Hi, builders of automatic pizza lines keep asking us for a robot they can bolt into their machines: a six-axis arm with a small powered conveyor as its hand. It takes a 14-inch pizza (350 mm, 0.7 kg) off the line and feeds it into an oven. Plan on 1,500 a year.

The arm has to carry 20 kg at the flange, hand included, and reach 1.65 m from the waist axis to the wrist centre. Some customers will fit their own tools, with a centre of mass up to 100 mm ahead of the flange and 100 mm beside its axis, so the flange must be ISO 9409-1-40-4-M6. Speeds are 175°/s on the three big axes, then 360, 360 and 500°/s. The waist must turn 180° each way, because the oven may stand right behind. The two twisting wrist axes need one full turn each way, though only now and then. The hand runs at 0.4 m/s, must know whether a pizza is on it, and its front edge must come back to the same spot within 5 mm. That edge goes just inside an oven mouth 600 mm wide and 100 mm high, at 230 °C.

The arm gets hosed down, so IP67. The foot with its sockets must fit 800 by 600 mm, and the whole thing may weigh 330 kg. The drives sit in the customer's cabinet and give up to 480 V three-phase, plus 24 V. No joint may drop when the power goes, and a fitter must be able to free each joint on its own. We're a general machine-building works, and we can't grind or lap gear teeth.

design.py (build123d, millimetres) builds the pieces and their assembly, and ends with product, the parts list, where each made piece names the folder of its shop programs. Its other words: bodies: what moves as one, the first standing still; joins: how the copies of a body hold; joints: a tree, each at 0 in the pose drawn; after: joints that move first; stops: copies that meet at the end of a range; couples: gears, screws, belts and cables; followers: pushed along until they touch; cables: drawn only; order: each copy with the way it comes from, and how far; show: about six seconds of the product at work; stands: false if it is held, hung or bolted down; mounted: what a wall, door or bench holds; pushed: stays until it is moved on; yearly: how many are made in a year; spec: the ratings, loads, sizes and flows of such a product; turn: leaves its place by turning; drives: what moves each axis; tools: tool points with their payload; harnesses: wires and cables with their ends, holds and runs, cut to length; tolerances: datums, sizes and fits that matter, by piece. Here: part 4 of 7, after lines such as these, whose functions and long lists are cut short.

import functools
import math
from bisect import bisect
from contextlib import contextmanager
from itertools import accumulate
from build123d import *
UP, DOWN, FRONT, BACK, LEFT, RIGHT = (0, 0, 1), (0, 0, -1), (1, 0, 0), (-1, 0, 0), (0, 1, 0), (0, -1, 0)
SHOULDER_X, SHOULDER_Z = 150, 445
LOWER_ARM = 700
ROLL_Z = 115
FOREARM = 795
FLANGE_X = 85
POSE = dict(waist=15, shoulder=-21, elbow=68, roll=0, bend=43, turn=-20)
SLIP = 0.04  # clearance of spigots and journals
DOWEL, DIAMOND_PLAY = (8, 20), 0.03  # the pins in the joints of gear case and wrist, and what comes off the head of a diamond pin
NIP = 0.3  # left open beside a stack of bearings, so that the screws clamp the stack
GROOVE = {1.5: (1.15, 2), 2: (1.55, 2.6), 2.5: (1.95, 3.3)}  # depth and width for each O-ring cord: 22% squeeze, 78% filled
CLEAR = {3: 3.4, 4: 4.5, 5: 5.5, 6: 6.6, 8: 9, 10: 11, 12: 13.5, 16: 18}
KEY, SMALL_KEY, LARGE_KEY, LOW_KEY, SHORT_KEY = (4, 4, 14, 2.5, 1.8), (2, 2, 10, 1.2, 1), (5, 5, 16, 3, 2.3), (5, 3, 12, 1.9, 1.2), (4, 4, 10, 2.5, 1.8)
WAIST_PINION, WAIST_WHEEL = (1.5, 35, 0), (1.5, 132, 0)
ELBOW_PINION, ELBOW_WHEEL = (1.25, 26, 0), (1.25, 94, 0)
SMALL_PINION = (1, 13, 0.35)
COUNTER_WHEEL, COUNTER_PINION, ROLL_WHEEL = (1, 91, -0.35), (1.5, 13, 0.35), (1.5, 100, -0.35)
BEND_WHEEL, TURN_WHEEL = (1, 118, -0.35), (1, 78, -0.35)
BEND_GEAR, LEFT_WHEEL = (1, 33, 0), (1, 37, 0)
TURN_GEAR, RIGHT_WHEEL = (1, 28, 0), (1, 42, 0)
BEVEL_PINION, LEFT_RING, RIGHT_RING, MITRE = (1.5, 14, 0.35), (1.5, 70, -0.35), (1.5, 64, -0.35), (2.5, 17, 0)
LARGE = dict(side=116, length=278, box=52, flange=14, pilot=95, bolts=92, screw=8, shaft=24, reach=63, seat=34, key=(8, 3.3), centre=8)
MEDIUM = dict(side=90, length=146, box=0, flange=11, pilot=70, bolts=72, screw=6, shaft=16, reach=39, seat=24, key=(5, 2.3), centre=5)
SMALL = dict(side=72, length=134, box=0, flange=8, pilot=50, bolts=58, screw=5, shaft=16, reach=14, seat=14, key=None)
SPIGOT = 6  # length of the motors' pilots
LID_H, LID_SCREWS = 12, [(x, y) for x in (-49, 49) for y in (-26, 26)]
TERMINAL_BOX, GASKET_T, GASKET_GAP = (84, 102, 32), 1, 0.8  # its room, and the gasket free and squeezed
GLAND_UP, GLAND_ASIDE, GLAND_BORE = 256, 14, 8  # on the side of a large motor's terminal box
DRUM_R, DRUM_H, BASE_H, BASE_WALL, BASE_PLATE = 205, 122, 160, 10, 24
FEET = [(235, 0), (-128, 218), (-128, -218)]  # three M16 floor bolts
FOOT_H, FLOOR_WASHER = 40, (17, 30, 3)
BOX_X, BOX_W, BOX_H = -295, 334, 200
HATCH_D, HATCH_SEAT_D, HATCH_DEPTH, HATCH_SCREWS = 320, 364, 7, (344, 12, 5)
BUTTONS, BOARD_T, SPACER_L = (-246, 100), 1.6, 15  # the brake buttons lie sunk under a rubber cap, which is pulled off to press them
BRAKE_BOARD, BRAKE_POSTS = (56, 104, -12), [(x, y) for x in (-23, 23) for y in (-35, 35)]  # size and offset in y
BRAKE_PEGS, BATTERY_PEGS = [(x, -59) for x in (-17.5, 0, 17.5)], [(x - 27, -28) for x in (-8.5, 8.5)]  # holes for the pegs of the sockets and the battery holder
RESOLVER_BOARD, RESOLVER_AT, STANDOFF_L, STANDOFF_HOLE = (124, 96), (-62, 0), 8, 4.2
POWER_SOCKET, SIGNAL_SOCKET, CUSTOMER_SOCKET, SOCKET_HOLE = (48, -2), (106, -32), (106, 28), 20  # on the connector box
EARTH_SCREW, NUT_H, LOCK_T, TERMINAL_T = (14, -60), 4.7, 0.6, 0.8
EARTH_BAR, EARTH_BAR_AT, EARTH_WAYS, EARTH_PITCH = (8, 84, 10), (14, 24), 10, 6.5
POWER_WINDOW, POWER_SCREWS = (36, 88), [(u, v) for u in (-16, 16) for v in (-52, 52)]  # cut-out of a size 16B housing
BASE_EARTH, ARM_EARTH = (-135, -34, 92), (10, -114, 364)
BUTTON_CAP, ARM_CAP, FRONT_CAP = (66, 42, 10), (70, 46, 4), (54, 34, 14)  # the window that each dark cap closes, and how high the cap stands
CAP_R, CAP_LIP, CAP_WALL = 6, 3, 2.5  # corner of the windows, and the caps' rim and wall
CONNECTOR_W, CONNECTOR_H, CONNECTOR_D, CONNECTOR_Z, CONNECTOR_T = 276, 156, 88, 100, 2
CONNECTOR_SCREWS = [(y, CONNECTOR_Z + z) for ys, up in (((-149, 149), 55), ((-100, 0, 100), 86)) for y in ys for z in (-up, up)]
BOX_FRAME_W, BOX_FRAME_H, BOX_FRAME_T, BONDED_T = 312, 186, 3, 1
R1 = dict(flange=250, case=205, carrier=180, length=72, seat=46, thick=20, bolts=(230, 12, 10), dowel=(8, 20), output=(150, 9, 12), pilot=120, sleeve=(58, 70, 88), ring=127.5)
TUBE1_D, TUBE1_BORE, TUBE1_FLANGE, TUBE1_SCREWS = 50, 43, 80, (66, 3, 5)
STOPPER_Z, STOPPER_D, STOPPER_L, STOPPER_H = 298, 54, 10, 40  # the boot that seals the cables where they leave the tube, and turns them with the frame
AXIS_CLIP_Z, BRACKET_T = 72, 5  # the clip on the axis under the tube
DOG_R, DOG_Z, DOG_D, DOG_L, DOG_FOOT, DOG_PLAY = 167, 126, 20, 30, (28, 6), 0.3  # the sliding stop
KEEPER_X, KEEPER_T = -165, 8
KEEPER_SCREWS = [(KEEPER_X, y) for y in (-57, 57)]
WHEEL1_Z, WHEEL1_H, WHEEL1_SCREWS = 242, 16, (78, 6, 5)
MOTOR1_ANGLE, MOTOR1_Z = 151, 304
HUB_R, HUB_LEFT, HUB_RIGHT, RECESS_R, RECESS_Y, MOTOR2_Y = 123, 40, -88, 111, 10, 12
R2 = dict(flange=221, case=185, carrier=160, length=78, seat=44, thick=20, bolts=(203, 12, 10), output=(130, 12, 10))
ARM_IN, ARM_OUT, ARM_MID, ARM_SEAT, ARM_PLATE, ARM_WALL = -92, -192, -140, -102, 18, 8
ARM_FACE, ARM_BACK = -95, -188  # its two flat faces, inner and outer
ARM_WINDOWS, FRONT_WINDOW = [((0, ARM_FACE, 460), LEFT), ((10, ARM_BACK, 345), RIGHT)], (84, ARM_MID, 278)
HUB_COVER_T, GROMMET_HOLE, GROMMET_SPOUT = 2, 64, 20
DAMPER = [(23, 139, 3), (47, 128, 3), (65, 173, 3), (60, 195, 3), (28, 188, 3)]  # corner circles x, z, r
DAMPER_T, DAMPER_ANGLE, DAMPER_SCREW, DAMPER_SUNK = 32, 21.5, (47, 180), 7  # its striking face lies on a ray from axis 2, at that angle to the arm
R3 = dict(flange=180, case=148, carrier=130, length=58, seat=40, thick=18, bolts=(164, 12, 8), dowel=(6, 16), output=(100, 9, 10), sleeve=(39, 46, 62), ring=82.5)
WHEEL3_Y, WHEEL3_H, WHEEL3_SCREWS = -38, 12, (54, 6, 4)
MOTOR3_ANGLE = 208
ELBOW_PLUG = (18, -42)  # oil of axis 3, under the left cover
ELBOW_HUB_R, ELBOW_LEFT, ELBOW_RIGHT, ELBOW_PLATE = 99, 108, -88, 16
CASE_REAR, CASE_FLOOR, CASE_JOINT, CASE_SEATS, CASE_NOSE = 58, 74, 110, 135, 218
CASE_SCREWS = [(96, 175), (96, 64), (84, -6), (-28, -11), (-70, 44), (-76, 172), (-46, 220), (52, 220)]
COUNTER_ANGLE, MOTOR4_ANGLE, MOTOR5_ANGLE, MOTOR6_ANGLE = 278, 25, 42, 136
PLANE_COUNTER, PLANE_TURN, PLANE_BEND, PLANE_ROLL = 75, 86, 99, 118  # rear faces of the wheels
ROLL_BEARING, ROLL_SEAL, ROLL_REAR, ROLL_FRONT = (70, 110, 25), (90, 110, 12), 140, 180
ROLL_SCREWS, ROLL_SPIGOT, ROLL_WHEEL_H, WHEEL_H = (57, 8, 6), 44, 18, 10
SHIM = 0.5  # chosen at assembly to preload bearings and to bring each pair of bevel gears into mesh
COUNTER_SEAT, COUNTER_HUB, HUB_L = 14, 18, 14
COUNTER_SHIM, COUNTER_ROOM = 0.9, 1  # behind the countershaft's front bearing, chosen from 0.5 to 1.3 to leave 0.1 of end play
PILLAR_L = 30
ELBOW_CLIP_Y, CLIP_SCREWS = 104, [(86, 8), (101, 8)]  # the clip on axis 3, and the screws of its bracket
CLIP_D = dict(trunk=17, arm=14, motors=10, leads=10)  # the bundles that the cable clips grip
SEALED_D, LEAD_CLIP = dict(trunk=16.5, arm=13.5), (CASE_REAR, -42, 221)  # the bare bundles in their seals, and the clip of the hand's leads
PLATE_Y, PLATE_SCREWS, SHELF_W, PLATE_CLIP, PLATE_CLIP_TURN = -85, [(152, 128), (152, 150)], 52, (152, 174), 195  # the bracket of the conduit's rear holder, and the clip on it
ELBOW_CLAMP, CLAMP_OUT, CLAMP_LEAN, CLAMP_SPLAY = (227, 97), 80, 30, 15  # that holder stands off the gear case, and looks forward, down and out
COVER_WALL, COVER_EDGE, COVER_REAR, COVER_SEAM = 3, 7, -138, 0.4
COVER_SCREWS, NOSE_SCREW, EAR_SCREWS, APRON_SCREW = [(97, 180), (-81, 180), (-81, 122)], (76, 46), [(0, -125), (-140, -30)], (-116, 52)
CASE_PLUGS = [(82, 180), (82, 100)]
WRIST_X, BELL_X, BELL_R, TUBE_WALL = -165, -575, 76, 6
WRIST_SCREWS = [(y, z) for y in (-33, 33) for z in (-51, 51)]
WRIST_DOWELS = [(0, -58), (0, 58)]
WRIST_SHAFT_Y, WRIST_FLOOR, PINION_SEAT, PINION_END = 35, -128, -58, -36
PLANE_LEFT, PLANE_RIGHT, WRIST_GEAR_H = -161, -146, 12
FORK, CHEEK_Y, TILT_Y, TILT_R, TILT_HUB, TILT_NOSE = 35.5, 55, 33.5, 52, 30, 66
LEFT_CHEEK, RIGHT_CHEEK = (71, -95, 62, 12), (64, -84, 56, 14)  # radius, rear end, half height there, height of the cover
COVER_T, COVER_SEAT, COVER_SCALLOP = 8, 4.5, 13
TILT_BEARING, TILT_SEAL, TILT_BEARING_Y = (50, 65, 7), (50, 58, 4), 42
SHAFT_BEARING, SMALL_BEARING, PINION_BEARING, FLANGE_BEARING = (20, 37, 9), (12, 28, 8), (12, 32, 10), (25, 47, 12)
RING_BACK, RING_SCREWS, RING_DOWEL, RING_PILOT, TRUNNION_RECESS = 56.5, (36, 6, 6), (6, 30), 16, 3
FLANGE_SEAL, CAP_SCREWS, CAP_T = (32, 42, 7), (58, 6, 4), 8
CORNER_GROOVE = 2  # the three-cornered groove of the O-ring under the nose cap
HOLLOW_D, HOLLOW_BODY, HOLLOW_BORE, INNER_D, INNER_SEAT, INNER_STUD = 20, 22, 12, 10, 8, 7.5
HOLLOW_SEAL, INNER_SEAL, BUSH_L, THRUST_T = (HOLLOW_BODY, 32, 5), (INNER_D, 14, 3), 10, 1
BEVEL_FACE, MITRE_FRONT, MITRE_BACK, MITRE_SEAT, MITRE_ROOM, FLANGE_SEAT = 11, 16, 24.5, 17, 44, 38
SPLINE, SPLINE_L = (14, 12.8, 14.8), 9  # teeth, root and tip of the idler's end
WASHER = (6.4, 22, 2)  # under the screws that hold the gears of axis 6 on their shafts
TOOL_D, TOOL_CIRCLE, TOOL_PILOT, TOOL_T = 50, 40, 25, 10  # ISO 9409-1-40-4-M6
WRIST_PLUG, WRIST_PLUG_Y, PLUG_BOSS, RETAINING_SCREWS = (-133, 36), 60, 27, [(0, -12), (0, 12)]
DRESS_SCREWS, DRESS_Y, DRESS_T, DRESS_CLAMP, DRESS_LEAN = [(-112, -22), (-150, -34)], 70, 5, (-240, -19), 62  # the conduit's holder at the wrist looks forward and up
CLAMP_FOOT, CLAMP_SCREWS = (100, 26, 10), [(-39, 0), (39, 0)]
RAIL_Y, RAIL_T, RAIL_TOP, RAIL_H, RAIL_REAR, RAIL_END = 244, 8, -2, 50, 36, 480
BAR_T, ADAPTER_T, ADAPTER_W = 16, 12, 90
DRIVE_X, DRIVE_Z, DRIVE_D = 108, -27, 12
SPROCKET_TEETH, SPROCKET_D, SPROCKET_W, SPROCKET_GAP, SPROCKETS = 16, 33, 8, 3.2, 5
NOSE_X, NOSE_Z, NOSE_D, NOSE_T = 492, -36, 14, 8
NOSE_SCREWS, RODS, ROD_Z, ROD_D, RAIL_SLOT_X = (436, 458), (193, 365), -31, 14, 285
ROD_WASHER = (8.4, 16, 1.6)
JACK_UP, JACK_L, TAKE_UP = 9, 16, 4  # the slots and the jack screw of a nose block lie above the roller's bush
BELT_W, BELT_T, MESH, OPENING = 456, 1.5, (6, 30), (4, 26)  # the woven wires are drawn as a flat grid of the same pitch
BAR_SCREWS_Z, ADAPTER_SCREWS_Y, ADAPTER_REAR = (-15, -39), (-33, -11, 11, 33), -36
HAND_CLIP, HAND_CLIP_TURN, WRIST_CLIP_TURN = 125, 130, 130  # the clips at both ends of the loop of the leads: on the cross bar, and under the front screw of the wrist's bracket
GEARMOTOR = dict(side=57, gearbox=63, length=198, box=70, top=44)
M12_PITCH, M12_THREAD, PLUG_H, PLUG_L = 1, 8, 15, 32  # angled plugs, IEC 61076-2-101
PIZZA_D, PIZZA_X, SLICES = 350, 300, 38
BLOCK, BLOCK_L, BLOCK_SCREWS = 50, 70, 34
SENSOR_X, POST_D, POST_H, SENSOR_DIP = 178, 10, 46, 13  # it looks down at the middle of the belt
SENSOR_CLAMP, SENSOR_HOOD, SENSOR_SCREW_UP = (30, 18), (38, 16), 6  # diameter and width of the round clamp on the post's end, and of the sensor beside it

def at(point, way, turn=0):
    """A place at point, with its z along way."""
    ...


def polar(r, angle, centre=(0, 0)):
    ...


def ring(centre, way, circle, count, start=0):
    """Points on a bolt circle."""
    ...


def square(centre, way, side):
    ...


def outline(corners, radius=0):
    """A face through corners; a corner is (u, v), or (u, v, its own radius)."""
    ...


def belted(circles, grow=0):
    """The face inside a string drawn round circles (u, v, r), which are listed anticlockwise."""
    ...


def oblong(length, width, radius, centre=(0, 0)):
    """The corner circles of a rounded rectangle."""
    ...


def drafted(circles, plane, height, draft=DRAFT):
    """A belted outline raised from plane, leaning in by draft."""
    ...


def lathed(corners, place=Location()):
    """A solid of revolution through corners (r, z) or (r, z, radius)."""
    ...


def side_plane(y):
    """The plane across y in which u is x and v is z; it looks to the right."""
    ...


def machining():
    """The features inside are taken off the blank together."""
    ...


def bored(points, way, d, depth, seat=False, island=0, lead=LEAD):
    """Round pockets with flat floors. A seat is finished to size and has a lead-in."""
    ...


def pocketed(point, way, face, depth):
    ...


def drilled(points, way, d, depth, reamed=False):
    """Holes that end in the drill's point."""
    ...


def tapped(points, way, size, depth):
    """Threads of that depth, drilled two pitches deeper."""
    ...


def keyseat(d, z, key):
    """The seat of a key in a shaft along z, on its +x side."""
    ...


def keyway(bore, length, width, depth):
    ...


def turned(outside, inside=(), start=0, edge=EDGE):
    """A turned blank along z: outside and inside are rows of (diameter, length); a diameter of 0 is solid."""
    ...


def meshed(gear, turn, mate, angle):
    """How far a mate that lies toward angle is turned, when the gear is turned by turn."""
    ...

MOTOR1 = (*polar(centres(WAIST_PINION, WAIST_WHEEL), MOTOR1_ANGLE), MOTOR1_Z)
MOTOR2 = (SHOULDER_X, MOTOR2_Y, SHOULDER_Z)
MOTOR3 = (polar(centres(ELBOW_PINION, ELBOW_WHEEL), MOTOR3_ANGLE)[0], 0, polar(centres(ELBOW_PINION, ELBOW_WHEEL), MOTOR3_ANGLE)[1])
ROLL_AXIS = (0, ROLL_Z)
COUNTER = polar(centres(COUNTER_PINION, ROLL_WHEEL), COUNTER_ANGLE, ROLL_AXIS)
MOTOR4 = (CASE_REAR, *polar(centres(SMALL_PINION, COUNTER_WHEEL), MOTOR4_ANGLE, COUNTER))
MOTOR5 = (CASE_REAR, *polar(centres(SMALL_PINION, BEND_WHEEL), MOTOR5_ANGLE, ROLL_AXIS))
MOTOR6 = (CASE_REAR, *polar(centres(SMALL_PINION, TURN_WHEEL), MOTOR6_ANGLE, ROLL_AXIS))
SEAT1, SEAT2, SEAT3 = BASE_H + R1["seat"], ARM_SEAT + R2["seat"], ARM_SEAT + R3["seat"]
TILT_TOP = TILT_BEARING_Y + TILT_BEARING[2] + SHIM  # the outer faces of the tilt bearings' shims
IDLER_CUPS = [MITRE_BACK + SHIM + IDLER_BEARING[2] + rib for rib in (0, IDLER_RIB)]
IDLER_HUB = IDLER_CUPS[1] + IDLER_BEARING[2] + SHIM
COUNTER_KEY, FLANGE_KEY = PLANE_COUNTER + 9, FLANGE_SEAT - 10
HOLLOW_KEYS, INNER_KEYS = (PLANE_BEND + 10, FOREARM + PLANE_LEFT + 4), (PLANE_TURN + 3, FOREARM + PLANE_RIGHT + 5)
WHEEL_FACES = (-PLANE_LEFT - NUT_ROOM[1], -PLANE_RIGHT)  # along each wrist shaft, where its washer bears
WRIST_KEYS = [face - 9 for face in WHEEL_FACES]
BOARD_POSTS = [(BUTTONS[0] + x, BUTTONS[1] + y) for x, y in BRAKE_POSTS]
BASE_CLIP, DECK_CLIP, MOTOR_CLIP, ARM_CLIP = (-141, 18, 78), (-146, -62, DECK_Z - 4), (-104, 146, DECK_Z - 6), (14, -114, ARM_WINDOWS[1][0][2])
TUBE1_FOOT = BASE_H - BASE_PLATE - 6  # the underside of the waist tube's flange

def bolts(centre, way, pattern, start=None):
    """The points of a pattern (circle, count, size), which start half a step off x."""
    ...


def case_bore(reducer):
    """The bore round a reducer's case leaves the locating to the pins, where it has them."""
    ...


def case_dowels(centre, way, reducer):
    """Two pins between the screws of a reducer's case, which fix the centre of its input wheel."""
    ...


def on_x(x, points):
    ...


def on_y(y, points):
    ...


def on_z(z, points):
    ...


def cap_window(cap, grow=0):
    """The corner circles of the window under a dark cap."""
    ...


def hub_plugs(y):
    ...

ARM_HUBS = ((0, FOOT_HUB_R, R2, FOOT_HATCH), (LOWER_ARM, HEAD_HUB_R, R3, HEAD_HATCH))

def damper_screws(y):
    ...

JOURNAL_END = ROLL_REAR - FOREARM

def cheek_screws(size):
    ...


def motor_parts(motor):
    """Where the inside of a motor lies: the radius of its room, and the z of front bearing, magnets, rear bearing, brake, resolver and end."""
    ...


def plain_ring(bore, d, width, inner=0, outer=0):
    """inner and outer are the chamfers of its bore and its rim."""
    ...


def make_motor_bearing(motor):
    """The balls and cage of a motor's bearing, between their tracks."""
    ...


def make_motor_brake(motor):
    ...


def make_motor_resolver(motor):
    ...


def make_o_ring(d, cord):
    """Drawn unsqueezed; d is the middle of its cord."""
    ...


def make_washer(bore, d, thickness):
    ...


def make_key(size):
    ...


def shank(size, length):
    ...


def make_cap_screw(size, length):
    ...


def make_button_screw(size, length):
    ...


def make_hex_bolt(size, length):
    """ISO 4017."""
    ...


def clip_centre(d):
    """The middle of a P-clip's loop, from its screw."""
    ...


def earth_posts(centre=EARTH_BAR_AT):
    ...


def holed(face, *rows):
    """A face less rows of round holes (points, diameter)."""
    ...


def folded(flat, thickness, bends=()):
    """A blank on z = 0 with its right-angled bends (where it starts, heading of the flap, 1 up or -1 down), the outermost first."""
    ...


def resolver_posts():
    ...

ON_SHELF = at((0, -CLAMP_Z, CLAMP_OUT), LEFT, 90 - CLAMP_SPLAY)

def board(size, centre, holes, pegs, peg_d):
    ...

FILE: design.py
def make_brake_board():
    return board(BRAKE_BOARD[:2], (0, BRAKE_BOARD[2]), BRAKE_POSTS, BRAKE_PEGS, 3)


def make_resolver_board():
    return board(RESOLVER_BOARD, (0, 0), [(u - RESOLVER_AT[0], v - RESOLVER_AT[1]) for u, v in resolver_posts()], BATTERY_PEGS, 3.2)


def dark_cap(cap):
    """Its skirt is pushed into the window."""
    with BuildPart() as part:
        add(drafted(oblong(cap[1] + 2 * CAP_LIP, cap[0] + 2 * CAP_LIP, CAP_R), Plane.XY, cap[2], 4))
        fillet(part.edges().group_by(Axis.Z)[-1], 1.5)
        add(drafted(cap_window(cap, 0.2), Plane.XY, -7, 3))
        add(drafted(cap_window(cap, -CAP_WALL), Plane.XY.offset(-7), 7 + cap[2] - 3, 1), mode=Mode.SUBTRACT)
    return part.part


def make_rubber_cap():
    return dark_cap(ARM_CAP)


def make_front_cap():
    return dark_cap(FRONT_CAP)


def make_button_cap():
    return dark_cap(BUTTON_CAP)


def make_damper():
    """Lies under the ledge of the lower arm, beside the horn; both its faces are alike, so that it fits either side. u is x and v is z of the arm."""
    with BuildPart() as damper:
        add([drafted(DAMPER, Plane.XY, side * DAMPER_T / 2, 1) for side in (-1, 1)])
        for side, way in ((1, UP), (-1, DOWN)):
            bored([(*DAMPER_SCREW, side * DAMPER_T / 2)], way, 11, DAMPER_SUNK)
        bored([(*DAMPER_SCREW, DAMPER_T / 2)], UP, CLEAR[5], DAMPER_T)
    return damper.part


# ================================================================ hand
BAR_X = RAIL_REAR + BAR_T / 2
BLOCK_HOLES = [(DRIVE_X + a * BLOCK_SCREWS / 2, DRIVE_Z + b * BLOCK_SCREWS / 2) for a in (-1, 1) for b in (-1, 1)]
SPROCKET_ROOT = round(SPROCKET_TEETH * MESH[0] / math.pi - BELT_T, 1) / 2
COLUMNS = [MESH[1] * (k - BELT_W // MESH[1] // 2) for k in range(BELT_W // MESH[1])]  # the middles of the belt's openings
SPROCKET_REACH = COLUMNS[-1] + (OPENING[1] - SPROCKET_W) / 2 - 0.5  # the outer two run against the belt's edge strands, which keeps it on its track
SPROCKET_PLACES = [-SPROCKET_REACH, COLUMNS[3], 0, COLUMNS[-4], SPROCKET_REACH]
DRIVE_END = RAIL_Y + RAIL_T + BLOCK_L + 12
BELT_PATH = [(DRIVE_X, DRIVE_Z, SPROCKET_ROOT), (NOSE_X, NOSE_Z, NOSE_D / 2)]
BELT_SLOPE = math.degrees(math.atan2(DRIVE_Z - NOSE_Z, NOSE_X - DRIVE_X) + math.asin((BELT_PATH[0][2] - BELT_PATH[1][2]) / math.dist(BELT_PATH[0][:2], BELT_PATH[1][:2])))


def make_adapter_plate():
    front = RAIL_REAR + BAR_T
    with BuildPart() as plate:
        with BuildSketch(Plane.XY.offset(-ADAPTER_T)):
            with Locations(((ADAPTER_REAR + front) / 2, 0)):
                Rectangle(front - ADAPTER_REAR, ADAPTER_W)
        extrude(amount=ADAPTER_T)
        bored([(0, 0, 0)], UP, TOOL_D, 2, seat=True)  # ISO 9409-1-40-4-M6
        drilled(ring((0, 0, -2), UP, TOOL_CIRCLE, 4, 45), UP, CLEAR[6], ADAPTER_T)
        drilled([(0, TOOL_CIRCLE / 2, -2)], UP, 6, 6, reamed=True)  # blind, so that the dowel cannot drop onto the food
        drilled([(BAR_X, y, 0) for y in ADAPTER_SCREWS_Y], UP, CLEAR[6], ADAPTER_T + 1)
    return plate.part


def make_cross_bar():
    with BuildPart() as bar:
        Box(BAR_T, 2 * RAIL_Y, RAIL_H, align=(Align.CENTER, Align.CENTER, Align.MAX))
        notch = ADAPTER_T - 2 + RAIL_TOP
        pocketed((0, 0, 0), UP, belted(oblong(BAR_T + 24, ADAPTER_W + 0.2, 8)), notch)
        tapped([(0, y, -notch) for y in ADAPTER_SCREWS_Y], UP, 6, 15)
        tapped([(0, HAND_CLIP, 0)], UP, 6, 12)
        for side, way in ((1, LEFT), (-1, RIGHT)):
            tapped([(0, side * RAIL_Y, z - RAIL_TOP) for z in BAR_SCREWS_Z], way, 6, 14)
    return bar.part


def make_rail():
    """u is x and v is z of the hand."""
    low = RAIL_TOP - RAIL_H
    flat = outline([(RAIL_REAR, low, 3), (RAIL_END, low, 3), (RAIL_END, RAIL_TOP - 14, 4), (RAIL_END - 20, RAIL_TOP, 10), (RAIL_REAR, RAIL_TOP, 3)])
    flat = flat.cut(belted([(RAIL_SLOT_X + x, ROD_Z, 6) for x in (-7, 7)])).face()
    with BuildPart() as rail:
        folded(holed(flat, ([(x, ROD_Z) for x in RODS], CLEAR[8])), RAIL_T)
        drilled([(BAR_X, z, RAIL_T) for z in BAR_SCREWS_Z], UP, CLEAR[6], RAIL_T + 1)
        drilled(on_z(RAIL_T, BLOCK_HOLES), UP, CLEAR[5], RAIL_T + 1)
        drilled([(DRIVE_X, DRIVE_Z, RAIL_T)], UP, DRIVE_D + 2, RAIL_T + 1, reamed=True)
        tapped([(x, NOSE_Z + JACK_UP, RAIL_T) for x in NOSE_SCREWS], UP, 6, RAIL_T + 2.5)
        tapped([(SENSOR_X, RAIL_TOP, RAIL_T / 2)], LEFT, 5, 10)
    return rail.part


def make_nose_block():
    """Its jack screw bears on the front clamp screw, and draws it forward in its slots to tension the belt."""
    rear, front = (x - NOSE_X for x in NOSE_SCREWS)
    flat = belted([(rear - TAKE_UP, JACK_UP, 8), (0, 0, 12), (6, JACK_UP + 2, 6)])
    flat = flat.cut(*(belted([(x + side * TAKE_UP, JACK_UP, CLEAR[6] / 2) for side in (-1, 1)]) for x in (rear, front))).face()
    with BuildPart() as block:
        folded(flat, NOSE_T)
        drilled([(0, 0, NOSE_T)], UP, 10, NOSE_T + 1, reamed=True)
        drilled([(12, JACK_UP, NOSE_T / 2)], FRONT, CLEAR[4], 24)
        tapped([(-12, JACK_UP, NOSE_T / 2)], FRONT, 4, 17)
    return block.part


def make_nose_roller():
    half = RAIL_Y + RAIL_T - 1.2
    with BuildPart() as roller:
        turned([(8 - SLIP, NOSE_T + 1), (NOSE_D, 2 * half), (8 - SLIP, NOSE_T + 1)], start=-half - NOSE_T - 1)
    return roller.part


def make_cross_rod():
    with BuildPart() as rod:
        turned([(ROD_D, 2 * RAIL_Y)], start=-RAIL_Y)
        for side, way in ((1, UP), (-1, DOWN)):
            tapped([(0, 0, side * RAIL_Y)], way, 8, 19)
    return rod.part


def make_drive_shaft():
    half = RAIL_Y - 1.2
    with BuildPart() as shaft:
        turned([(DRIVE_D - SLIP, RAIL_T + 1.2), (DRIVE_D + 2, 2 * half), (DRIVE_D - SLIP, DRIVE_END - half)], start=-RAIL_Y - RAIL_T)
        keyseat(DRIVE_D, DRIVE_END - 6, SHORT_KEY)
    return shaft.part


def make_sprocket():
    """Its teeth enter the openings of the belt, whose cross wires lie in the gaps."""
    with BuildPart() as sprocket:
        turned([(SPROCKET_D, SPROCKET_W), (23, 9)], [(DRIVE_D + 2 + SLIP, SPROCKET_W + 9)], start=-SPROCKET_W / 2)
        for k in range(SPROCKET_TEETH):
            pocketed((0, 0, -SPROCKET_W / 2), DOWN, belted([(*polar(r, 360 * k / SPROCKET_TEETH), SPROCKET_GAP / 2) for r in (SPROCKET_ROOT + 1.3, SPROCKET_D / 2 + 2)]), SPROCKET_W + 0.5)
        tapped([(11.5, 0, SPROCKET_W / 2 + 4.5)], FRONT, 4, 7)
    return sprocket.part


def make_motor_block():
    with BuildPart() as block:
        Box(BLOCK, BLOCK, BLOCK_L, align=(Align.CENTER, Align.CENTER, Align.MIN))
        drilled([(0, 0, BLOCK_L)], UP, 22, BLOCK_L + 1)
        bored([(0, 0, BLOCK_L)], UP, 30, 4, seat=True)
        drilled(square((0, 0, BLOCK_L), UP, BLOCK_SCREWS), UP, CLEAR[5], BLOCK_L + 1)
    return block.part


def gearmotor_sockets():
    """The ends of the three M12 sockets; y is down."""
    return [(x, -GEARMOTOR["side"] / 2 - GEARMOTOR["top"] - 10, GEARMOTOR["length"] - back) for x, back in ((14, 48), (-14, 48), (0, 18))]


def make_gearmotor():
    side, gearbox, length, box, top = GEARMOTOR.values()
    with BuildPart() as motor, machining():
        add(drafted(oblong(side - 5, side - 5, 5), Plane.XY, gearbox - 14, 0))
        add(lathed([(0, -3), (15, -3), (15, gearbox - 14), (23, gearbox - 14), (23, gearbox), (0, gearbox)]))
        add(drafted(oblong(side, side, 5), Plane.XY.offset(gearbox), length + 2 - gearbox, 0))
        add(drafted(oblong(side, top + 12, 4, (0, 6 - side / 2 - top / 2)), Plane.XY.offset(length - box), box + 2, 0))
        add([lathed([(0, -11), (6, -11), (6, 0), (0, 0)], at(p, RIGHT)) for p in gearmotor_sockets()])
        heads = square((0, 0, gearbox - 10), UP, side - 17)  # of the gearbox's screws
        add([lathed([(0, -4), (3.5, -4), (3.5, 0), (0, 0)], Pos(*p)) for p in heads])
        bored(heads, UP, 3.2, 2.5)
        for y in range(-66, 27, 7):  # cooling ribs on its end
            pocketed((0, y, length + 2), UP, Face.make_rect(side + 2, 3.5), 5)
        for way in (FRONT, BACK):  # grooves along its sides
            add([at((way[0] * side / 2, y, (gearbox + length) / 2), way) * Solid.make_box(2, length - gearbox - 16, 1, Plane((-1, (gearbox + 16 - length) / 2, -1))) for y in (-21, -16, 16, 21)], mode=Mode.SUBTRACT)
        add(lathed([(0, -3), (10.1, -3), (10.1, 15.9), (12, 15.9), (12, 22.1), (0, 22.1)]), mode=Mode.SUBTRACT)
        tapped(square((0, 0, 0), DOWN, BLOCK_SCREWS), DOWN, 5, 14)
    return motor.part


def make_gearmotor_output():
    with BuildPart() as output:
        add(lathed([(DRIVE_D / 2, 0), (10, 0), (10, 16), (11.9, 16), (11.9, 22), (0, 22), (0, 13), (DRIVE_D / 2, 13)]))
        keyway(DRIVE_D, 13, SHORT_KEY[0], SHORT_KEY[4])
    return output.part


def make_hose_clamp():
    """Its band is run out of the worm and laid round the neck of the gearmotor, with the worm toward the belt's nose."""
    with BuildPart() as clamp:
        add(plain_ring(46, 47.4, 9))
        add(drafted(oblong(10, 20, 2, (28.4, 0)), Plane.XY.offset(-1.5), 12, 0))
        add(lathed([(0, 0), (3.5, 0), (3.5, 17), (0, 17)], at((29, 0, 4.5), RIGHT)))
    return clamp.part


def make_tool_plug():
    """An angled M12 plug; its cable leaves along -y."""
    with BuildPart() as plug:
        add(lathed([(6, -M12_THREAD), (7.3, -M12_THREAD), (7.3, 5), (6.5, 5), (6.5, PLUG_H + 7, 4), (0, PLUG_H + 7), (0, 0), (6, 0)]))
        add(lathed([(0, 0), (6, 0), (5.5, 16), (4, PLUG_L), (0, PLUG_L)], at((0, 0, PLUG_H), RIGHT)))
    return plug.part


def make_sensor_post():
    with BuildPart() as post:
        add(lathed([*shank(5, 8), (POST_D / 2 - 1, 0), (POST_D / 2, 1), (POST_D / 2, POST_H + 1), (POST_D / 2 - 1, POST_H + 2), (0, POST_H + 2)]))
        for way in (FRONT, BACK):  # flats for a spanner
            pocketed((way[0] * POST_D / 2, 0, 8), way, Face.make_rect(POST_D, 6), 1)
    return post.part


def make_sensor_clamp():
    """Slit from below to over the screw, which draws it shut on the post and holds the sensor against it."""
    r, half = SENSOR_CLAMP[0] / 2, SENSOR_CLAMP[1] / 2
    with BuildPart() as clamp:
        add(lathed([(0, -half), (r, -half, 1), (r, half, 4), (0, half)], at((0, 0, 0), LEFT)))
        bored([(0, 0, -r)], DOWN, POST_D + SLIP, r + 2)
        pocketed((0, 0, -r), DOWN, Face.make_rect(2 * r, 1.5), 2 * r - 4)
        bored([(0, half, SENSOR_SCREW_UP)], LEFT, 7.5, 2)
        bored([(0, half, SENSOR_SCREW_UP)], LEFT, CLEAR[4], 2 * half)
    return clamp.part


def make_light_sensor():
    """In a round hood, with its lens toward -y, two lamps on top and its lead underneath; the origin lies on its back."""
    r, width = SENSOR_HOOD[0] / 2, SENSOR_HOOD[1]
    with BuildPart() as sensor:
        add(lathed([(0, 0), (r, 0, 2), (r, width, 5), (0, width)], at((0, 0, 0), RIGHT)))
        add(drafted(oblong(14, 12, 3, (0, -width / 2)), Plane.XY.offset(r - 5), 7, 8))
        add([lathed([(0, 0), (2, 0), (2, 4, 1.5), (0, 4)], Pos(x, -width / 2, r)) for x in (-3, 3)])
        add(lathed([(0, 0), (7, 0), (7, width - 1), (5.5, width - 1), (5.5, width - 2), (0, width - 2)], at((0, -6, 0), RIGHT) * Rot(SENSOR_DIP, 0, 0)))
        add(lathed([(0, 0), (4, 0), (3, r + 5), (0, r + 5)], at((0, -width / 2, 0), DOWN)))
        tapped([(0, 0, SENSOR_SCREW_UP)], LEFT, 4, 7)
    return sensor.part


def make_mesh_belt():
    """Endless, with a cross wire in the rearmost gap of the sprockets."""
    line = (side_plane(0) * belted(BELT_PATH, BELT_T / 2)).outer_wire()
    rows, first = round(line.length / MESH[0]), line.param_at_point((DRIVE_X - SPROCKET_ROOT - BELT_T / 2, 0, DRIVE_Z))
    band, selvedge = belted(BELT_PATH, BELT_T).cut(belted(BELT_PATH)).face(), (BELT_W - len(COLUMNS) * MESH[1]) / 2
    with BuildPart() as column:
        add(Solid.extrude(side_plane(MESH[1] / 2) * band, (0, -MESH[1], 0)))
        with Locations(*(Plane(line @ t, x_dir=line % t, z_dir=(line % t).cross(Vector(LEFT))) for t in ((first + (k + 0.5) / rows) % 1 for k in range(rows)))):
            Box(*OPENING, 2 * BELT_T, mode=Mode.SUBTRACT)
    with BuildPart() as belt:
        left, right = (Solid.extrude(side_plane(side * BELT_W / 2) * band, (0, -side * selvedge, 0)) for side in (1, -1))
        add(left.fuse(*(Pos(0, y, 0) * column.solid() for y in COLUMNS), right, glue=True), clean=False)
    return belt.part


def make_pizza():
    r = PIZZA_D / 2
    with BuildPart() as dough:
        add(lathed([(0, 0), (r, 0, 3), (r, 10, 6), (r - 16, 10, 3), (r - 20, 6), (0, 6)]))
    return dough.part


def make_topping():
    with BuildPart() as topping:
        turned([(30, 2)], start=6)
    return topping.part


# ================================================================ where the links stand
ON_BASE = Rot(0, 0, 180)
ON_FRAME = ON_BASE * Rot(0, 0, POSE["waist"])
ON_ARM = ON_FRAME * Pos(SHOULDER_X, 0, SHOULDER_Z) * Rot(0, POSE["shoulder"], 0)
ON_ELBOW = ON_ARM * Pos(0, 0, LOWER_ARM) * Rot(0, POSE["elbow"], 0)
ON_FOREARM = ON_ELBOW * Pos(FOREARM, 0, ROLL_Z) * Rot(POSE["roll"], 0, 0)
ON_TILT = ON_FOREARM * Rot(0, POSE["bend"], 0)
ON_FLANGE = ON_TILT * Rot(POSE["turn"], 0, 0)
ON_HAND = ON_FLANGE * Pos(FLANGE_X, 0, 0) * Rot(0, -90, 0)
ON_BOX = ON_BASE * at((BOX_X - CONNECTOR_D, 0, CONNECTOR_Z), FRONT)


def placed(link, points, way, turn=0):
    return [link * at(p, way, turn) for p in points]


def both_sides(link, x, y, z=0, inward=False):
    """A place on the left and one on the right, looking outward."""
    return [link * at((x, side * y, z), LEFT if (side > 0) != inward else RIGHT) for side in (1, -1)]


def along(link, x, y=0, z=0, turn=0, way=FRONT):
    """A place on an axis along x, turned about +x."""
    return link * at((x, y, z), way, turn * way[0])


LEFT_TURN = (POSE["bend"] * LEFT_RING[1] + 180) / BEVEL_PINION[1]
IDLER_TURN = POSE["bend"] + POSE["turn"]
RIGHT_TURN = (180 - IDLER_TURN * RIGHT_RING[1]) / BEVEL_PINION[1]
HOLLOW_TURN, INNER_TURN = meshed(LEFT_WHEEL, LEFT_TURN, BEND_GEAR, 180), meshed(RIGHT_WHEEL, RIGHT_TURN, TURN_GEAR, 0)
COUNTER_TURN = meshed(ROLL_WHEEL, POSE["roll"], COUNTER_PINION, COUNTER_ANGLE)
SMALL_TURNS = [meshed(COUNTER_WHEEL, COUNTER_TURN, SMALL_PINION, MOTOR4_ANGLE), meshed(BEND_WHEEL, POSE["roll"] + HOLLOW_TURN, SMALL_PINION, MOTOR5_ANGLE), meshed(TURN_WHEEL, POSE["roll"] + INNER_TURN, SMALL_PINION, MOTOR6_ANGLE)]

LARGE_MOTORS = [ON_FRAME * at(MOTOR1, DOWN, 180), ON_FRAME * at(MOTOR2, RIGHT, 90)]
LARGE_ROTORS = [ON_FRAME * at(MOTOR1, DOWN, -meshed(WAIST_WHEEL, 0, WAIST_PINION, MOTOR1_ANGLE)), ON_FRAME * at(MOTOR2, RIGHT)]
MEDIUM_MOTOR, MEDIUM_ROTOR = ON_ELBOW * at(MOTOR3, RIGHT), ON_ELBOW * at(MOTOR3, RIGHT, meshed(ELBOW_WHEEL, 0, ELBOW_PINION, MOTOR3_ANGLE))
SMALL_MOTORS = [ON_ELBOW * at(MOTOR4, FRONT, -90), *placed(ON_ELBOW, [MOTOR5, MOTOR6], FRONT)]
SMALL_ROTORS = [ON_ELBOW * at(motor, FRONT, turn) for motor, turn in zip((MOTOR4, MOTOR5, MOTOR6), SMALL_TURNS)]
GLANDS = [motor * at((GLAND_ASIDE, LARGE["side"] / 2, -GLAND_UP), LEFT) for motor in LARGE_MOTORS]
COUNTERSHAFT = along(ON_ELBOW, 0, *COUNTER, COUNTER_TURN)
HOLLOW_SHAFT, INNER_SHAFT = along(ON_FOREARM, -FOREARM, turn=HOLLOW_TURN), along(ON_FOREARM, -FOREARM, turn=INNER_TURN)
LEFT_SHAFT, RIGHT_SHAFT = along(ON_FOREARM, 0, WRIST_SHAFT_Y, 0, LEFT_TURN, BACK), along(ON_FOREARM, 0, -WRIST_SHAFT_Y, 0, RIGHT_TURN, BACK)
WRIST_SHAFTS = [LEFT_SHAFT, RIGHT_SHAFT]
WHEEL_SEATS = [shaft * Pos(0, 0, face) for shaft, face in zip(WRIST_SHAFTS, WHEEL_FACES)]
IDLER, FLANGE = ON_FOREARM * at((0, 0, 0), RIGHT, -IDLER_TURN), along(ON_FLANGE, 0)
DRIVE = ON_HAND * at((DRIVE_X, 0, DRIVE_Z), LEFT)
GEARMOTOR_AT = DRIVE * Pos(0, 0, RAIL_Y + RAIL_T + BLOCK_L)
PIZZA_AT = ON_HAND * Pos(DRIVE_X, 0, DRIVE_Z) * Rot(0, BELT_SLOPE, 0) * Pos(PIZZA_X - DRIVE_X, 0, BELT_PATH[0][2] + BELT_T)
SENSOR_POST = ON_HAND * Pos(SENSOR_X, RAIL_Y + RAIL_T / 2, RAIL_TOP)
SENSOR_HEAD = SENSOR_POST * Pos(0, 0, POST_H)
SENSOR_AT = SENSOR_HEAD * Pos(0, -SENSOR_CLAMP[1] / 2, 0)
KEYS = {name: (size, [shaft * at((d / 2 - size[3], 0, z), FRONT, 90) for shaft, d, z in seats]) for name, size, seats in (
    ("Key", KEY, [(shaft, PINION_BEARING[0], z) for shaft, z in zip(WRIST_SHAFTS, WRIST_KEYS)]), ("Large key", LARGE_KEY, [(COUNTERSHAFT, COUNTER_SEAT, COUNTER_KEY), (FLANGE, MITRE_SEAT, FLANGE_KEY)]),
    ("Low key", LOW_KEY, [(HOLLOW_SHAFT, HOLLOW_D, z) for z in HOLLOW_KEYS]), ("Small key", SMALL_KEY, [(INNER_SHAFT, INNER_SEAT, z) for z in INNER_KEYS]), ("Short key", SHORT_KEY, [(DRIVE, DRIVE_D, DRIVE_END - 6)]))}

# bearings and seals
TAPER_BEARINGS = [along(ON_ELBOW, ROLL_REAR + SHIM + ROLL_BEARING[2], *ROLL_AXIS, way=BACK), along(ON_ELBOW, ROLL_FRONT, *ROLL_AXIS)]
SHAFT_BEARINGS = [along(ON_FOREARM, PLANE_ROLL - FOREARM), along(ON_FOREARM, WRIST_X, way=BACK)]
SMALL_BEARINGS = [COUNTERSHAFT * Pos(0, 0, z) for z in (CASE_FLOOR - SMALL_BEARING[2], ROLL_REAR - 1 + COUNTER_SHIM)]
CAGED_BEARINGS = [shaft * Pos(0, 0, z) for shaft in (RIGHT_SHAFT, LEFT_SHAFT) for z in (-PINION_SEAT, -WRIST_FLOOR - PINION_BEARING[2])]
TILT_BEARINGS = both_sides(ON_FOREARM, 0, TILT_BEARING_Y)
IDLER_BEARINGS = [IDLER * at((0, 0, z), way) for z, way in zip(IDLER_CUPS, (DOWN, UP))]
FLANGE_BEARINGS = [FLANGE * Pos(0, 0, FLANGE_SEAT + k * FLANGE_BEARING[2]) for k in (0, 1)]
HOLLOW_SEALS = [bearing * at((0, 0, SHAFT_BEARING[2] + HOLLOW_SEAL[2] + 1), DOWN) for bearing in SHAFT_BEARINGS]
SHAFT_BUSHES = [along(ON_FOREARM, PLANE_BEND - FOREARM, way=BACK), along(ON_FOREARM, PLANE_LEFT + WRIST_GEAR_H)]
HUB_FACES = [ON_ARM * at((0, ARM_OUT, z), RIGHT) for z in (0, LOWER_ARM)]
HATCH = ON_BASE * at((0, 0, HATCH_DEPTH), DOWN)

# what holds the cables
TRUNK_BRACKET, ELBOW_BRACKET = ON_BASE * at((0, 0, TUBE1_FOOT), DOWN), ON_ELBOW * at((CASE_REAR, 0, 0), BACK)
PILLARS = [ON_FRAME * at(DECK_CLIP, UP, -90), ON_FRAME * at(MOTOR_CLIP, UP, -90), ON_BASE * at((0, 0, AXIS_CLIP_Z), BACK, 180) * Pos(-Vector(clip_centre(CLIP_D["trunk"])) - Vector(0, 0, PILLAR_L))]

CLIPS = dict(trunk=[ON_BASE * at(BASE_CLIP, DOWN, -90), PILLARS[0] * Pos(0, 0, PILLAR_L), PILLARS[2] * Pos(0, 0, PILLAR_L)],
             arm=[ON_ARM * at(ARM_CLIP, RIGHT), ON_ELBOW * Pos(Vector(0, ELBOW_CLIP_Y, 0) - Vector(clip_centre(CLIP_D["arm"])))], motors=[PILLARS[1] * Pos(0, 0, PILLAR_L)],
             leads=[ON_ELBOW * at(LEAD_CLIP, BACK, -90), ON_HAND * at((BAR_X, HAND_CLIP, RAIL_TOP), UP, HAND_CLIP_TURN), ON_ELBOW * at(on_y(PLATE_Y - DRESS_T, [PLATE_CLIP])[0], RIGHT, PLATE_CLIP_TURN)])
BRACKET_SEATS = placed(ON_FOREARM, on_y(DRESS_Y + DRESS_T, DRESS_SCREWS), LEFT)
WRIST_CLIP = BRACKET_SEATS[0] * Rot(0, 0, WRIST_CLIP_TURN)
INSERTS = {"Trunk seal-1": ON_FRAME * Pos(0, 0, STOPPER_Z + STOPPER_H), "Arm seal-1": HUB_FACES[0] * Pos(0, 0, GASKET_GAP + GROMMET_SPOUT), "Arm seal-2": ON_ARM * at((0, ARM_SEAT - ARM_PLATE - 3, LOWER_ARM), RIGHT)}
CONDUIT_PLATE = ON_ELBOW * at((ELBOW_CLAMP[0], PLATE_Y, ELBOW_CLAMP[1]), RIGHT, -CLAMP_LEAN)
CLAMPS = [CONDUIT_PLATE * ON_SHELF, ON_FOREARM * at((DRESS_CLAMP[0], DRESS_Y + DRESS_T, DRESS_CLAMP[1]), LEFT, -90 - DRESS_LEAN)]
EARTH_WASHERS = [ON_BOX * Pos(*EARTH_SCREW, CONNECTOR_T + k * (LOCK_T + NUT_H + TERMINAL_T)) for k in (0, 1)]  # the ring terminal lies under the second
EARTH_SEATS = [ON_BASE * at(BASE_EARTH, DOWN), ON_ARM * at(ARM_EARTH, RIGHT)]  # bare metal; the ring terminal lies under a toothed washer
TOOL_PLUGS = placed(GEARMOTOR_AT, gearmotor_sockets(), RIGHT)
CAPS = {"Button cap-1": ON_BASE * at((*BUTTONS, BOX_H), UP), "Front cap-1": ON_ARM * at(FRONT_WINDOW, FRONT), **{f"Rubber cap-{k + 1}": ON_ARM * at(*window) for k, window in enumerate(ARM_WINDOWS)}}
DAMPERS = [ON_ARM * Pos(0, ARM_FACE + DAMPER_T / 2, 0) * Rot(0, 0, turn) * at((0, 0, 0), RIGHT) for turn in (0, 180)]
OIL_PLUGS = [*placed(ON_FRAME, hub_plugs(RECESS_Y + 8), LEFT), *placed(ON_ELBOW, on_y(ELBOW_LEFT - 3, CASE_PLUGS), LEFT), ON_FOREARM * at(on_y(WRIST_PLUG_Y, [WRIST_PLUG])[0], LEFT),
             ON_ELBOW * at(on_y(0, [ELBOW_PLUG])[0], LEFT)]
LIDS = [motor * at((0, 0, -LARGE["length"] - GASKET_GAP), DOWN) for motor in LARGE_MOTORS]
DOG = ON_BASE * Pos(-DOG_R, 0, DOG_Z - DOG_FOOT[1] - DOG_PLAY)
REDUCERS = [ON_FRAME * Pos(0, 0, BASE_H), ON_FRAME * at((SHOULDER_X, ARM_SEAT, SHOULDER_Z), LEFT), ON_ELBOW * at((0, ARM_SEAT, 0), LEFT)]
# of each pair of locating pins the second is a diamond pin, which leaves their distance free; in the ring gear, which a pilot centres, both are
WAIST_PINS = placed(ON_FRAME, case_dowels((0, 0, SEAT1 + R1["dowel"][1] / 2), UP, R1), DOWN)
ELBOW_PINS = placed(ON_ELBOW, case_dowels((0, SEAT3 + R3["dowel"][1] / 2, 0), LEFT, R3), RIGHT)
WRIST_PINS = placed(ON_FOREARM, on_x(WRIST_X - DOWEL[1] / 2, WRIST_DOWELS), FRONT)
RING_PINS_FOOT = TILT_Y - TRUNNION_RECESS - 5
RING_PINS, RING_PINS_OUT = placed(ON_TILT, ring((0, RING_PINS_FOOT, 0), LEFT, RING_SCREWS[0], 2), LEFT), RING_PINS_FOOT + RING_DOWEL[1] - TILT_TOP


def on_spigot(bore, cord, body, places, z):
    return bore - GROOVE[cord][0], cord, body, [place * Pos(0, 0, z) for place in places]


def on_face(d, cord, body, place):
    """In a groove that lies on the +z side of place."""
    return d, cord, body, [place * Pos(0, 0, GROOVE[cord][0] / 2)]


IN_CORNER = CORNER_GROOVE * (1 - math.sqrt(0.5))
# O-rings: middle diameter, cord, the body that carries them, places
O_RINGS = {
    "Large motor O-ring": on_spigot(LARGE["pilot"], 2, "frame", LARGE_MOTORS, SPIGOT / 2),
    "Medium motor O-ring": on_spigot(MEDIUM["pilot"], 2, "elbow", [MEDIUM_MOTOR], SPIGOT / 2),
    "Small motor O-ring": on_spigot(SMALL["pilot"], 2, "elbow", SMALL_MOTORS, SPIGOT / 2),
    "Waist case O-ring": on_spigot(case_bore(R1), 2.5, "frame", REDUCERS[:1], R1["seat"] + 6),
    "Shoulder case O-ring": on_spigot(case_bore(R2), 2.5, "frame", REDUCERS[1:2], R2["seat"] + 6),
    "Elbow case O-ring": on_spigot(case_bore(R3), 2.5, "elbow", REDUCERS[2:], R3["seat"] + 6),
    "Waist carrier O-ring": on_face(R1["ring"], 2.5, "base", REDUCERS[0]),
    "Elbow carrier O-ring": on_face(R3["ring"], 2.5, "lower arm", REDUCERS[2]),
    "Cable tube O-ring": on_face(TUBE1_D + GROOVE[2.5][1], 2.5, "base", ON_BASE * Pos(0, 0, BASE_H - BASE_PLATE)),
    "Left cover O-ring": on_face(LEFT_RING[0] * LEFT_RING[1] + 4 + GROOVE[1.5][1], 1.5, "forearm", ON_FOREARM * at((0, CHEEK_Y, 0), RIGHT)),
    "Right cover O-ring": on_face(RIGHT_RING[0] * RIGHT_RING[1] + 4 + GROOVE[1.5][1], 1.5, "forearm", ON_FOREARM * at((0, -CHEEK_Y, 0), LEFT)),
    "Nose cap O-ring": (FLANGE_BEARING[1] + 2 * IN_CORNER, 1.5, "tilt", [along(ON_TILT, TILT_NOSE + NIP - IN_CORNER)]),
    "Roll wheel O-ring": on_face(ROLL_SPIGOT + GROOVE[1.5][1], 1.5, "forearm", along(ON_FOREARM, JOURNAL_END)),
}

# screws: head, size, length, the body that carries each, places; all go in with thread locker, which also seals those that pass through a wall
SCREWS = {
    "Base plate screw": ("button", 5, 12, "base", placed(HATCH, bolts((0, 0, GASKET_GAP + 3), UP, HATCH_SCREWS), UP)),
    "Floor bolt": ("hex", 16, FOOT_H + FLOOR_WASHER[2], "base", placed(ON_BASE, on_z(FOOT_H + FLOOR_WASHER[2], FEET), UP)),  # drawn only down to the floor
    "Cable tube screw": ("cap", 5, 20, "base", placed(ON_BASE, bolts((0, 0, TUBE1_FOOT - BRACKET_T), DOWN, TUBE1_SCREWS), DOWN)),
    "Connector box screw": ("button", 5, 12, "base", placed(ON_BASE, on_x(BOX_X - BOX_FRAME_T, CONNECTOR_SCREWS), BACK)),
    "Earth screw": ("cap", 5, 20, "base", placed(ON_BOX, on_z(-BONDED_T, [EARTH_SCREW]), DOWN)),
    "Bonding screw": ("cap", 5, 10, ["base", "lower arm"], [seat * Pos(0, 0, TERMINAL_T + LOCK_T) for seat in EARTH_SEATS]),
    "Socket screw": ("cap", 4, 6, "base", placed(ON_BOX * Pos(*POWER_SOCKET), on_z(CONNECTOR_T, POWER_SCREWS), UP)),
    "Resolver board screw": ("cap", 3, 6, "base", placed(ON_BOX, on_z(CONNECTOR_T + STANDOFF_L + BOARD_T, resolver_posts()), UP)),
    "Earth bar screw": ("cap", 3, 16, "base", placed(ON_BOX, on_z(CONNECTOR_T + STANDOFF_L + EARTH_BAR[2], earth_posts()), UP)),
    "Brake board screw": ("cap", 3, 6, "base", placed(ON_BASE, on_z(BOX_H - BASE_WALL - SPACER_L - BOARD_T, BOARD_POSTS), DOWN)),
    "Spacer screw": ("cap", 3, 12, "base", placed(ON_BASE, on_z(BOX_H - 4, BOARD_POSTS), UP)),
    "Keeper screw": ("button", 10, 20, "base", placed(ON_BASE, on_z(DOG_Z + KEEPER_T, KEEPER_SCREWS), UP)),
    "Waist carrier screw": ("cap", 12, 40, "base", placed(ON_BASE, bolts((0, 0, BASE_H - BASE_PLATE), DOWN, R1["output"]), DOWN)),
    "Waist case screw": ("cap", 10, 35, "frame", placed(ON_FRAME, bolts((0, 0, SEAT1 - R1["thick"]), DOWN, R1["bolts"]), DOWN)),
    "Waist wheel screw": ("cap", 5, 25, "waist input", placed(ON_FRAME, bolts((0, 0, WHEEL1_Z + WHEEL1_H), UP, WHEEL1_SCREWS), UP)),
    "Waist motor screw": ("cap", 8, 30, "frame", placed(LARGE_MOTORS[0], square((0, 0, -LARGE["flange"]), DOWN, LARGE["bolts"]), DOWN)),
    "Shoulder motor screw": ("cap", 8, 25, "frame", placed(LARGE_MOTORS[1], square((0, 0, -LARGE["flange"]), DOWN, LARGE["bolts"]), DOWN)),
    "Lid screw": ("cap", 5, 16, "frame", [p for lid in LIDS for p in placed(lid, on_z(LID_H - 5, LID_SCREWS), UP)]),
    "Shoulder case screw": ("cap", 10, 35, "frame", placed(ON_FRAME, bolts((SHOULDER_X, SEAT2 - R2["thick"], SHOULDER_Z), RIGHT, R2["bolts"]), RIGHT)),
    "Shoulder carrier screw": ("cap", 10, 35, "lower arm", placed(ON_ARM, bolts((0, ARM_SEAT - ARM_PLATE, 0), RIGHT, R2["output"]), RIGHT)),
    "Elbow carrier screw": ("cap", 10, 35, "lower arm", placed(ON_ARM, bolts((0, ARM_SEAT - ARM_PLATE, LOWER_ARM), RIGHT, R3["output"]), RIGHT)),
    "Damper screw": ("button", 5, 35, "lower arm", placed(ON_ARM, damper_screws(ARM_FACE + DAMPER_T - DAMPER_SUNK), LEFT)),
    "Hub cover screw": ("button", 5, 10, "lower arm", [p for z, _, _, hatch in ARM_HUBS for p in placed(ON_ARM, ring((0, ARM_OUT - GASKET_GAP - HUB_COVER_T, z), RIGHT, hatch[1], 4, 45), RIGHT)]),
    "Elbow case screw": ("cap", 8, 30, "elbow", placed(ON_ELBOW, bolts((0, SEAT3 - R3["thick"], 0), RIGHT, R3["bolts"]), RIGHT)),
    "Elbow wheel screw": ("cap", 4, 16, "elbow input", placed(ON_ELBOW, bolts((0, WHEEL3_Y + WHEEL3_H, 0), LEFT, WHEEL3_SCREWS), LEFT)),
    "Elbow motor screw": ("cap", 6, 20, "elbow", placed(MEDIUM_MOTOR, square((0, 0, -MEDIUM["flange"]), DOWN, MEDIUM["bolts"]), DOWN)),
    "Wrist motor screw": ("cap", 5, 16, "elbow", [p for motor in SMALL_MOTORS for p in placed(motor, square((0, 0, -SMALL["flange"]), DOWN, SMALL["bolts"]), DOWN)]),
    "Gear case screw": ("cap", 8, 40, "elbow", placed(ON_ELBOW, on_x(CASE_SEATS, CASE_SCREWS), FRONT)),
    "Elbow bracket screw": ("cap", 5, 12, "elbow", placed(ON_ELBOW, on_x(CASE_REAR - BRACKET_T, CLIP_SCREWS), BACK)),
    "Hood screw": ("button", 5, 12, "elbow", placed(ON_ELBOW, on_x(CASE_REAR - 4, COVER_SCREWS), BACK)),
    "Ear screw": ("button", 5, 12, "elbow", placed(ON_ELBOW, on_y(4, EAR_SCREWS) + on_y(ELBOW_LEFT + 3, [NOSE_SCREW]), LEFT)),
    "Apron screw": ("button", 5, 12, "elbow", placed(ON_ELBOW, on_y(-ELBOW_PLATE - COVER_WALL, [APRON_SCREW]), RIGHT)),
    "Conduit plate screw": ("cap", 5, 12, "elbow", placed(ON_ELBOW, on_y(PLATE_Y - DRESS_T, PLATE_SCREWS), RIGHT)),
    "Elbow clamp screw": ("cap", 6, 16, "elbow", placed(CLAMPS[0], on_z(CLAMP_FOOT[2], CLAMP_SCREWS), UP)),
    "Roll wheel screw": ("cap", 6, 35, "forearm", placed(ON_FOREARM, bolts((PLANE_ROLL - FOREARM, 0, 0), FRONT, ROLL_SCREWS), BACK)),
    "Wrist screw": ("cap", 8, 35, "forearm", placed(ON_FOREARM, on_x(WRIST_X - 20, WRIST_SCREWS), BACK)),
    "Retaining screw": ("button", 4, 8, "forearm", placed(ON_FOREARM, on_x(WRIST_FLOOR - 2, RETAINING_SCREWS), BACK)),
    "Left cover screw": ("cap", 5, 12, "forearm", placed(ON_FOREARM, on_y(CHEEK_Y + COVER_SEAT, cheek_screws(LEFT_CHEEK)), LEFT)),
    "Right cover screw": ("cap", 5, 12, "forearm", placed(ON_FOREARM, on_y(-CHEEK_Y - COVER_SEAT, cheek_screws(RIGHT_CHEEK)), RIGHT)),
    "Dress bracket screw": ("cap", 6, 25, "forearm", [BRACKET_SEATS[0] * Pos(0, 0, 2), BRACKET_SEATS[1]]),
    "Wrist clamp screw": ("cap", 6, 16, "forearm", placed(CLAMPS[1], on_z(CLAMP_FOOT[2], CLAMP_SCREWS), UP)),
    "Ring gear screw": ("cap", 6, 35, "tilt", placed(ON_TILT, bolts((0, RING_BACK, 0), LEFT, RING_SCREWS), LEFT)),
    "Nose cap screw": ("cap", 4, 16, "tilt", placed(ON_TILT, bolts((TILT_NOSE + NIP + CAP_T, 0, 0), FRONT, CAP_SCREWS), FRONT)),
    "Mitre screw": ("cap", 6, 12, "hand", placed(FLANGE, [(0, 0, MITRE_FRONT - WASHER[2])], DOWN)),
    "Idler screw": ("button", 6, 12, "idler", placed(IDLER, [(0, 0, IDLER_HUB + SPLINE_L + WASHER[2])], UP)),
    "Flange screw": ("cap", 6, 20, "hand", placed(ON_HAND, ring((0, 0, 2 - ADAPTER_T), UP, TOOL_CIRCLE, 4, 45), DOWN)),
    "Adapter screw": ("cap", 6, 25, "hand", placed(ON_HAND, [(BAR_X, y, 2) for y in ADAPTER_SCREWS_Y], UP)),
    "Bar screw": ("cap", 6, 20, "hand", [both_sides(ON_HAND, BAR_X, RAIL_Y + RAIL_T, z)[k] for k in (0, 1) for z in BAR_SCREWS_Z]),
    "Rod bolt": ("hex", 8, 25, "hand", [both_sides(ON_HAND, x, RAIL_Y + RAIL_T + ROD_WASHER[2], ROD_Z)[k] for k in (0, 1) for x in RODS]),
    "Nose screw": ("cap", 6, 16, "hand", [both_sides(ON_HAND, x, RAIL_Y + RAIL_T + NOSE_T, NOSE_Z + JACK_UP)[k] for k in (0, 1) for x in NOSE_SCREWS]),
    "Sensor screw": ("cap", 4, 20, "hand", placed(SENSOR_HEAD, [(0, SENSOR_CLAMP[1] / 2 - 2, SENSOR_SCREW_UP)], LEFT)),
    "Gearmotor screw": ("cap", 5, 90, "hand", placed(ON_HAND, on_y(RAIL_Y, BLOCK_HOLES), RIGHT)),
    "Clip screw": ("cap", 6, 12, ["base", "frame", "base", "lower arm", "elbow", "frame", "elbow", "hand", "elbow"], [clip * Pos(0, 0, 2) for clips in CLIPS.values() for clip in clips]),
}


def copies(places, piece):
    return [place * piece for place in places]


def screws(name):
    head, size, length, _, places = SCREWS[name]
    return copies(places, (make_hex_bolt if head == "hex" else make_cap_screw if head == "cap" else make_button_screw)(size, length))


def washers(name, size):
    """One under each screw of that name."""
    return copies([place * Pos(0, 0, -size[2]) for place in SCREWS[name][4]], make_washer(*size))


def keys(name):
    size, places = KEYS[name]
    return copies(places, make_key(size))


def o_rings(name):
    d, cord, _, places = O_RINGS[name]
    return copies(places, make_o_ring(d, cord))


def motor_bearings(motors, size):
    _, front, _, rear, *_ = motor_parts(size)
    return copies([motor * Pos(0, 0, z) for motor in motors for z in (front, rear)], make_motor_bearing(size))


def motor_brakes(motors, size):
    return copies([motor * Pos(0, 0, motor_parts(size)[4]) for motor in motors], make_motor_brake(size))


def motor_resolvers(motors, size):
    return copies([motor * Pos(0, 0, motor_parts(size)[5]) for motor in motors], make_motor_resolver(size))


# ================================================================ wiring
def spot(link, point=(0, 0, 0)):
    return [round(v, 3) for v in (link * Pos(*point)).position]


def toward(link, way=UP):
    return [round(v, 6) for v in (link * Pos(*way)).position - link.position]


def led(link, *points):
    """Where the fitter leads a run."""
    return [spot(link, p) for p in points]


def plug(on, by, link, point, out, row=None, **more):
    return {"on": on, "by": by, "at": spot(link, point), "out": toward(link, out), **({"row": toward(link, row)} if row else {}), **more}


def held(link, point, way):
    return {"at": spot(link, point), "along": toward(link, way)}


def breakout(body, link, point, way):
    return {"body": body, **held(link, point, way)}


def clipped(copy, kind, k):
    return {"by": copy, **held(CLIPS[kind][k], clip_centre(CLIP_D[kind]), LEFT)}


# each axis: motor, size, place, wire, amps of a phase
MOTORS = [*((f"Large motor stator-{k + 1}", LARGE, place, "AWG18", 6.5) for k, place in enumerate(LARGE_MOTORS)), ("Medium motor stator-1", MEDIUM, MEDIUM_MOTOR, "AWG20", 2.6),
          *((f"Small motor stator-{k + 1}", SMALL, place, "AWG22", 1.3) for k, place in enumerate(SMALL_MOTORS))]
PHASES = (("U", "brown"), ("V", "black"), ("W", "grey"))
RESOLVER_PAIRS = (("EXC", "red", "black"), ("SIN{}", "yellow", "blue"), ("COS{}", "white", "green"))
# Inside the arm there are only single wires and thin screened pairs, all insulated for 600 V, which bear the twist of the joints.
SINGLE, PAIR = "PTFE 600 V flex", {"kind": "2x0.14 screened PTFE 600 V robot cable white, twisted pair", "d": 2.4}
TOOL_SIGNALS = (("IO+", "brown"), ("RUN", "white"), ("IO-", "blue"), ("PRESENT", "black"))
TOOL_BUS = (("TD+", "yellow"), ("RD+", "white"), ("TD-", "orange"), ("RD-", "blue"), ("SCREEN", "clear"))
TOOL_SUPPLY = (("TOOL+", "brown"), ("TOOL-", "blue"))
TOOL_COUPLING = (-46, -6, 200)  # where the hand's leads plug into the arm's harness, under the elbow's covers
SERIAL_CORES = (("+24V", "red"), ("GND", "blue"), ("A", "white"), ("B", "green"), ("SCREEN", "clear"))
PLUG_EXITS = {3: (LEFT, (1, 2, 0)), 4: (RIGHT, RIGHT), 5: (DOWN, DOWN), 6: (DOWN, (0, 1, -1))}  # of the angled motor and resolver plugs under the elbow's covers
EARTH_TOP = ON_BOX * Pos(*EARTH_BAR_AT, CONNECTOR_T + STANDOFF_L + EARTH_BAR[2])
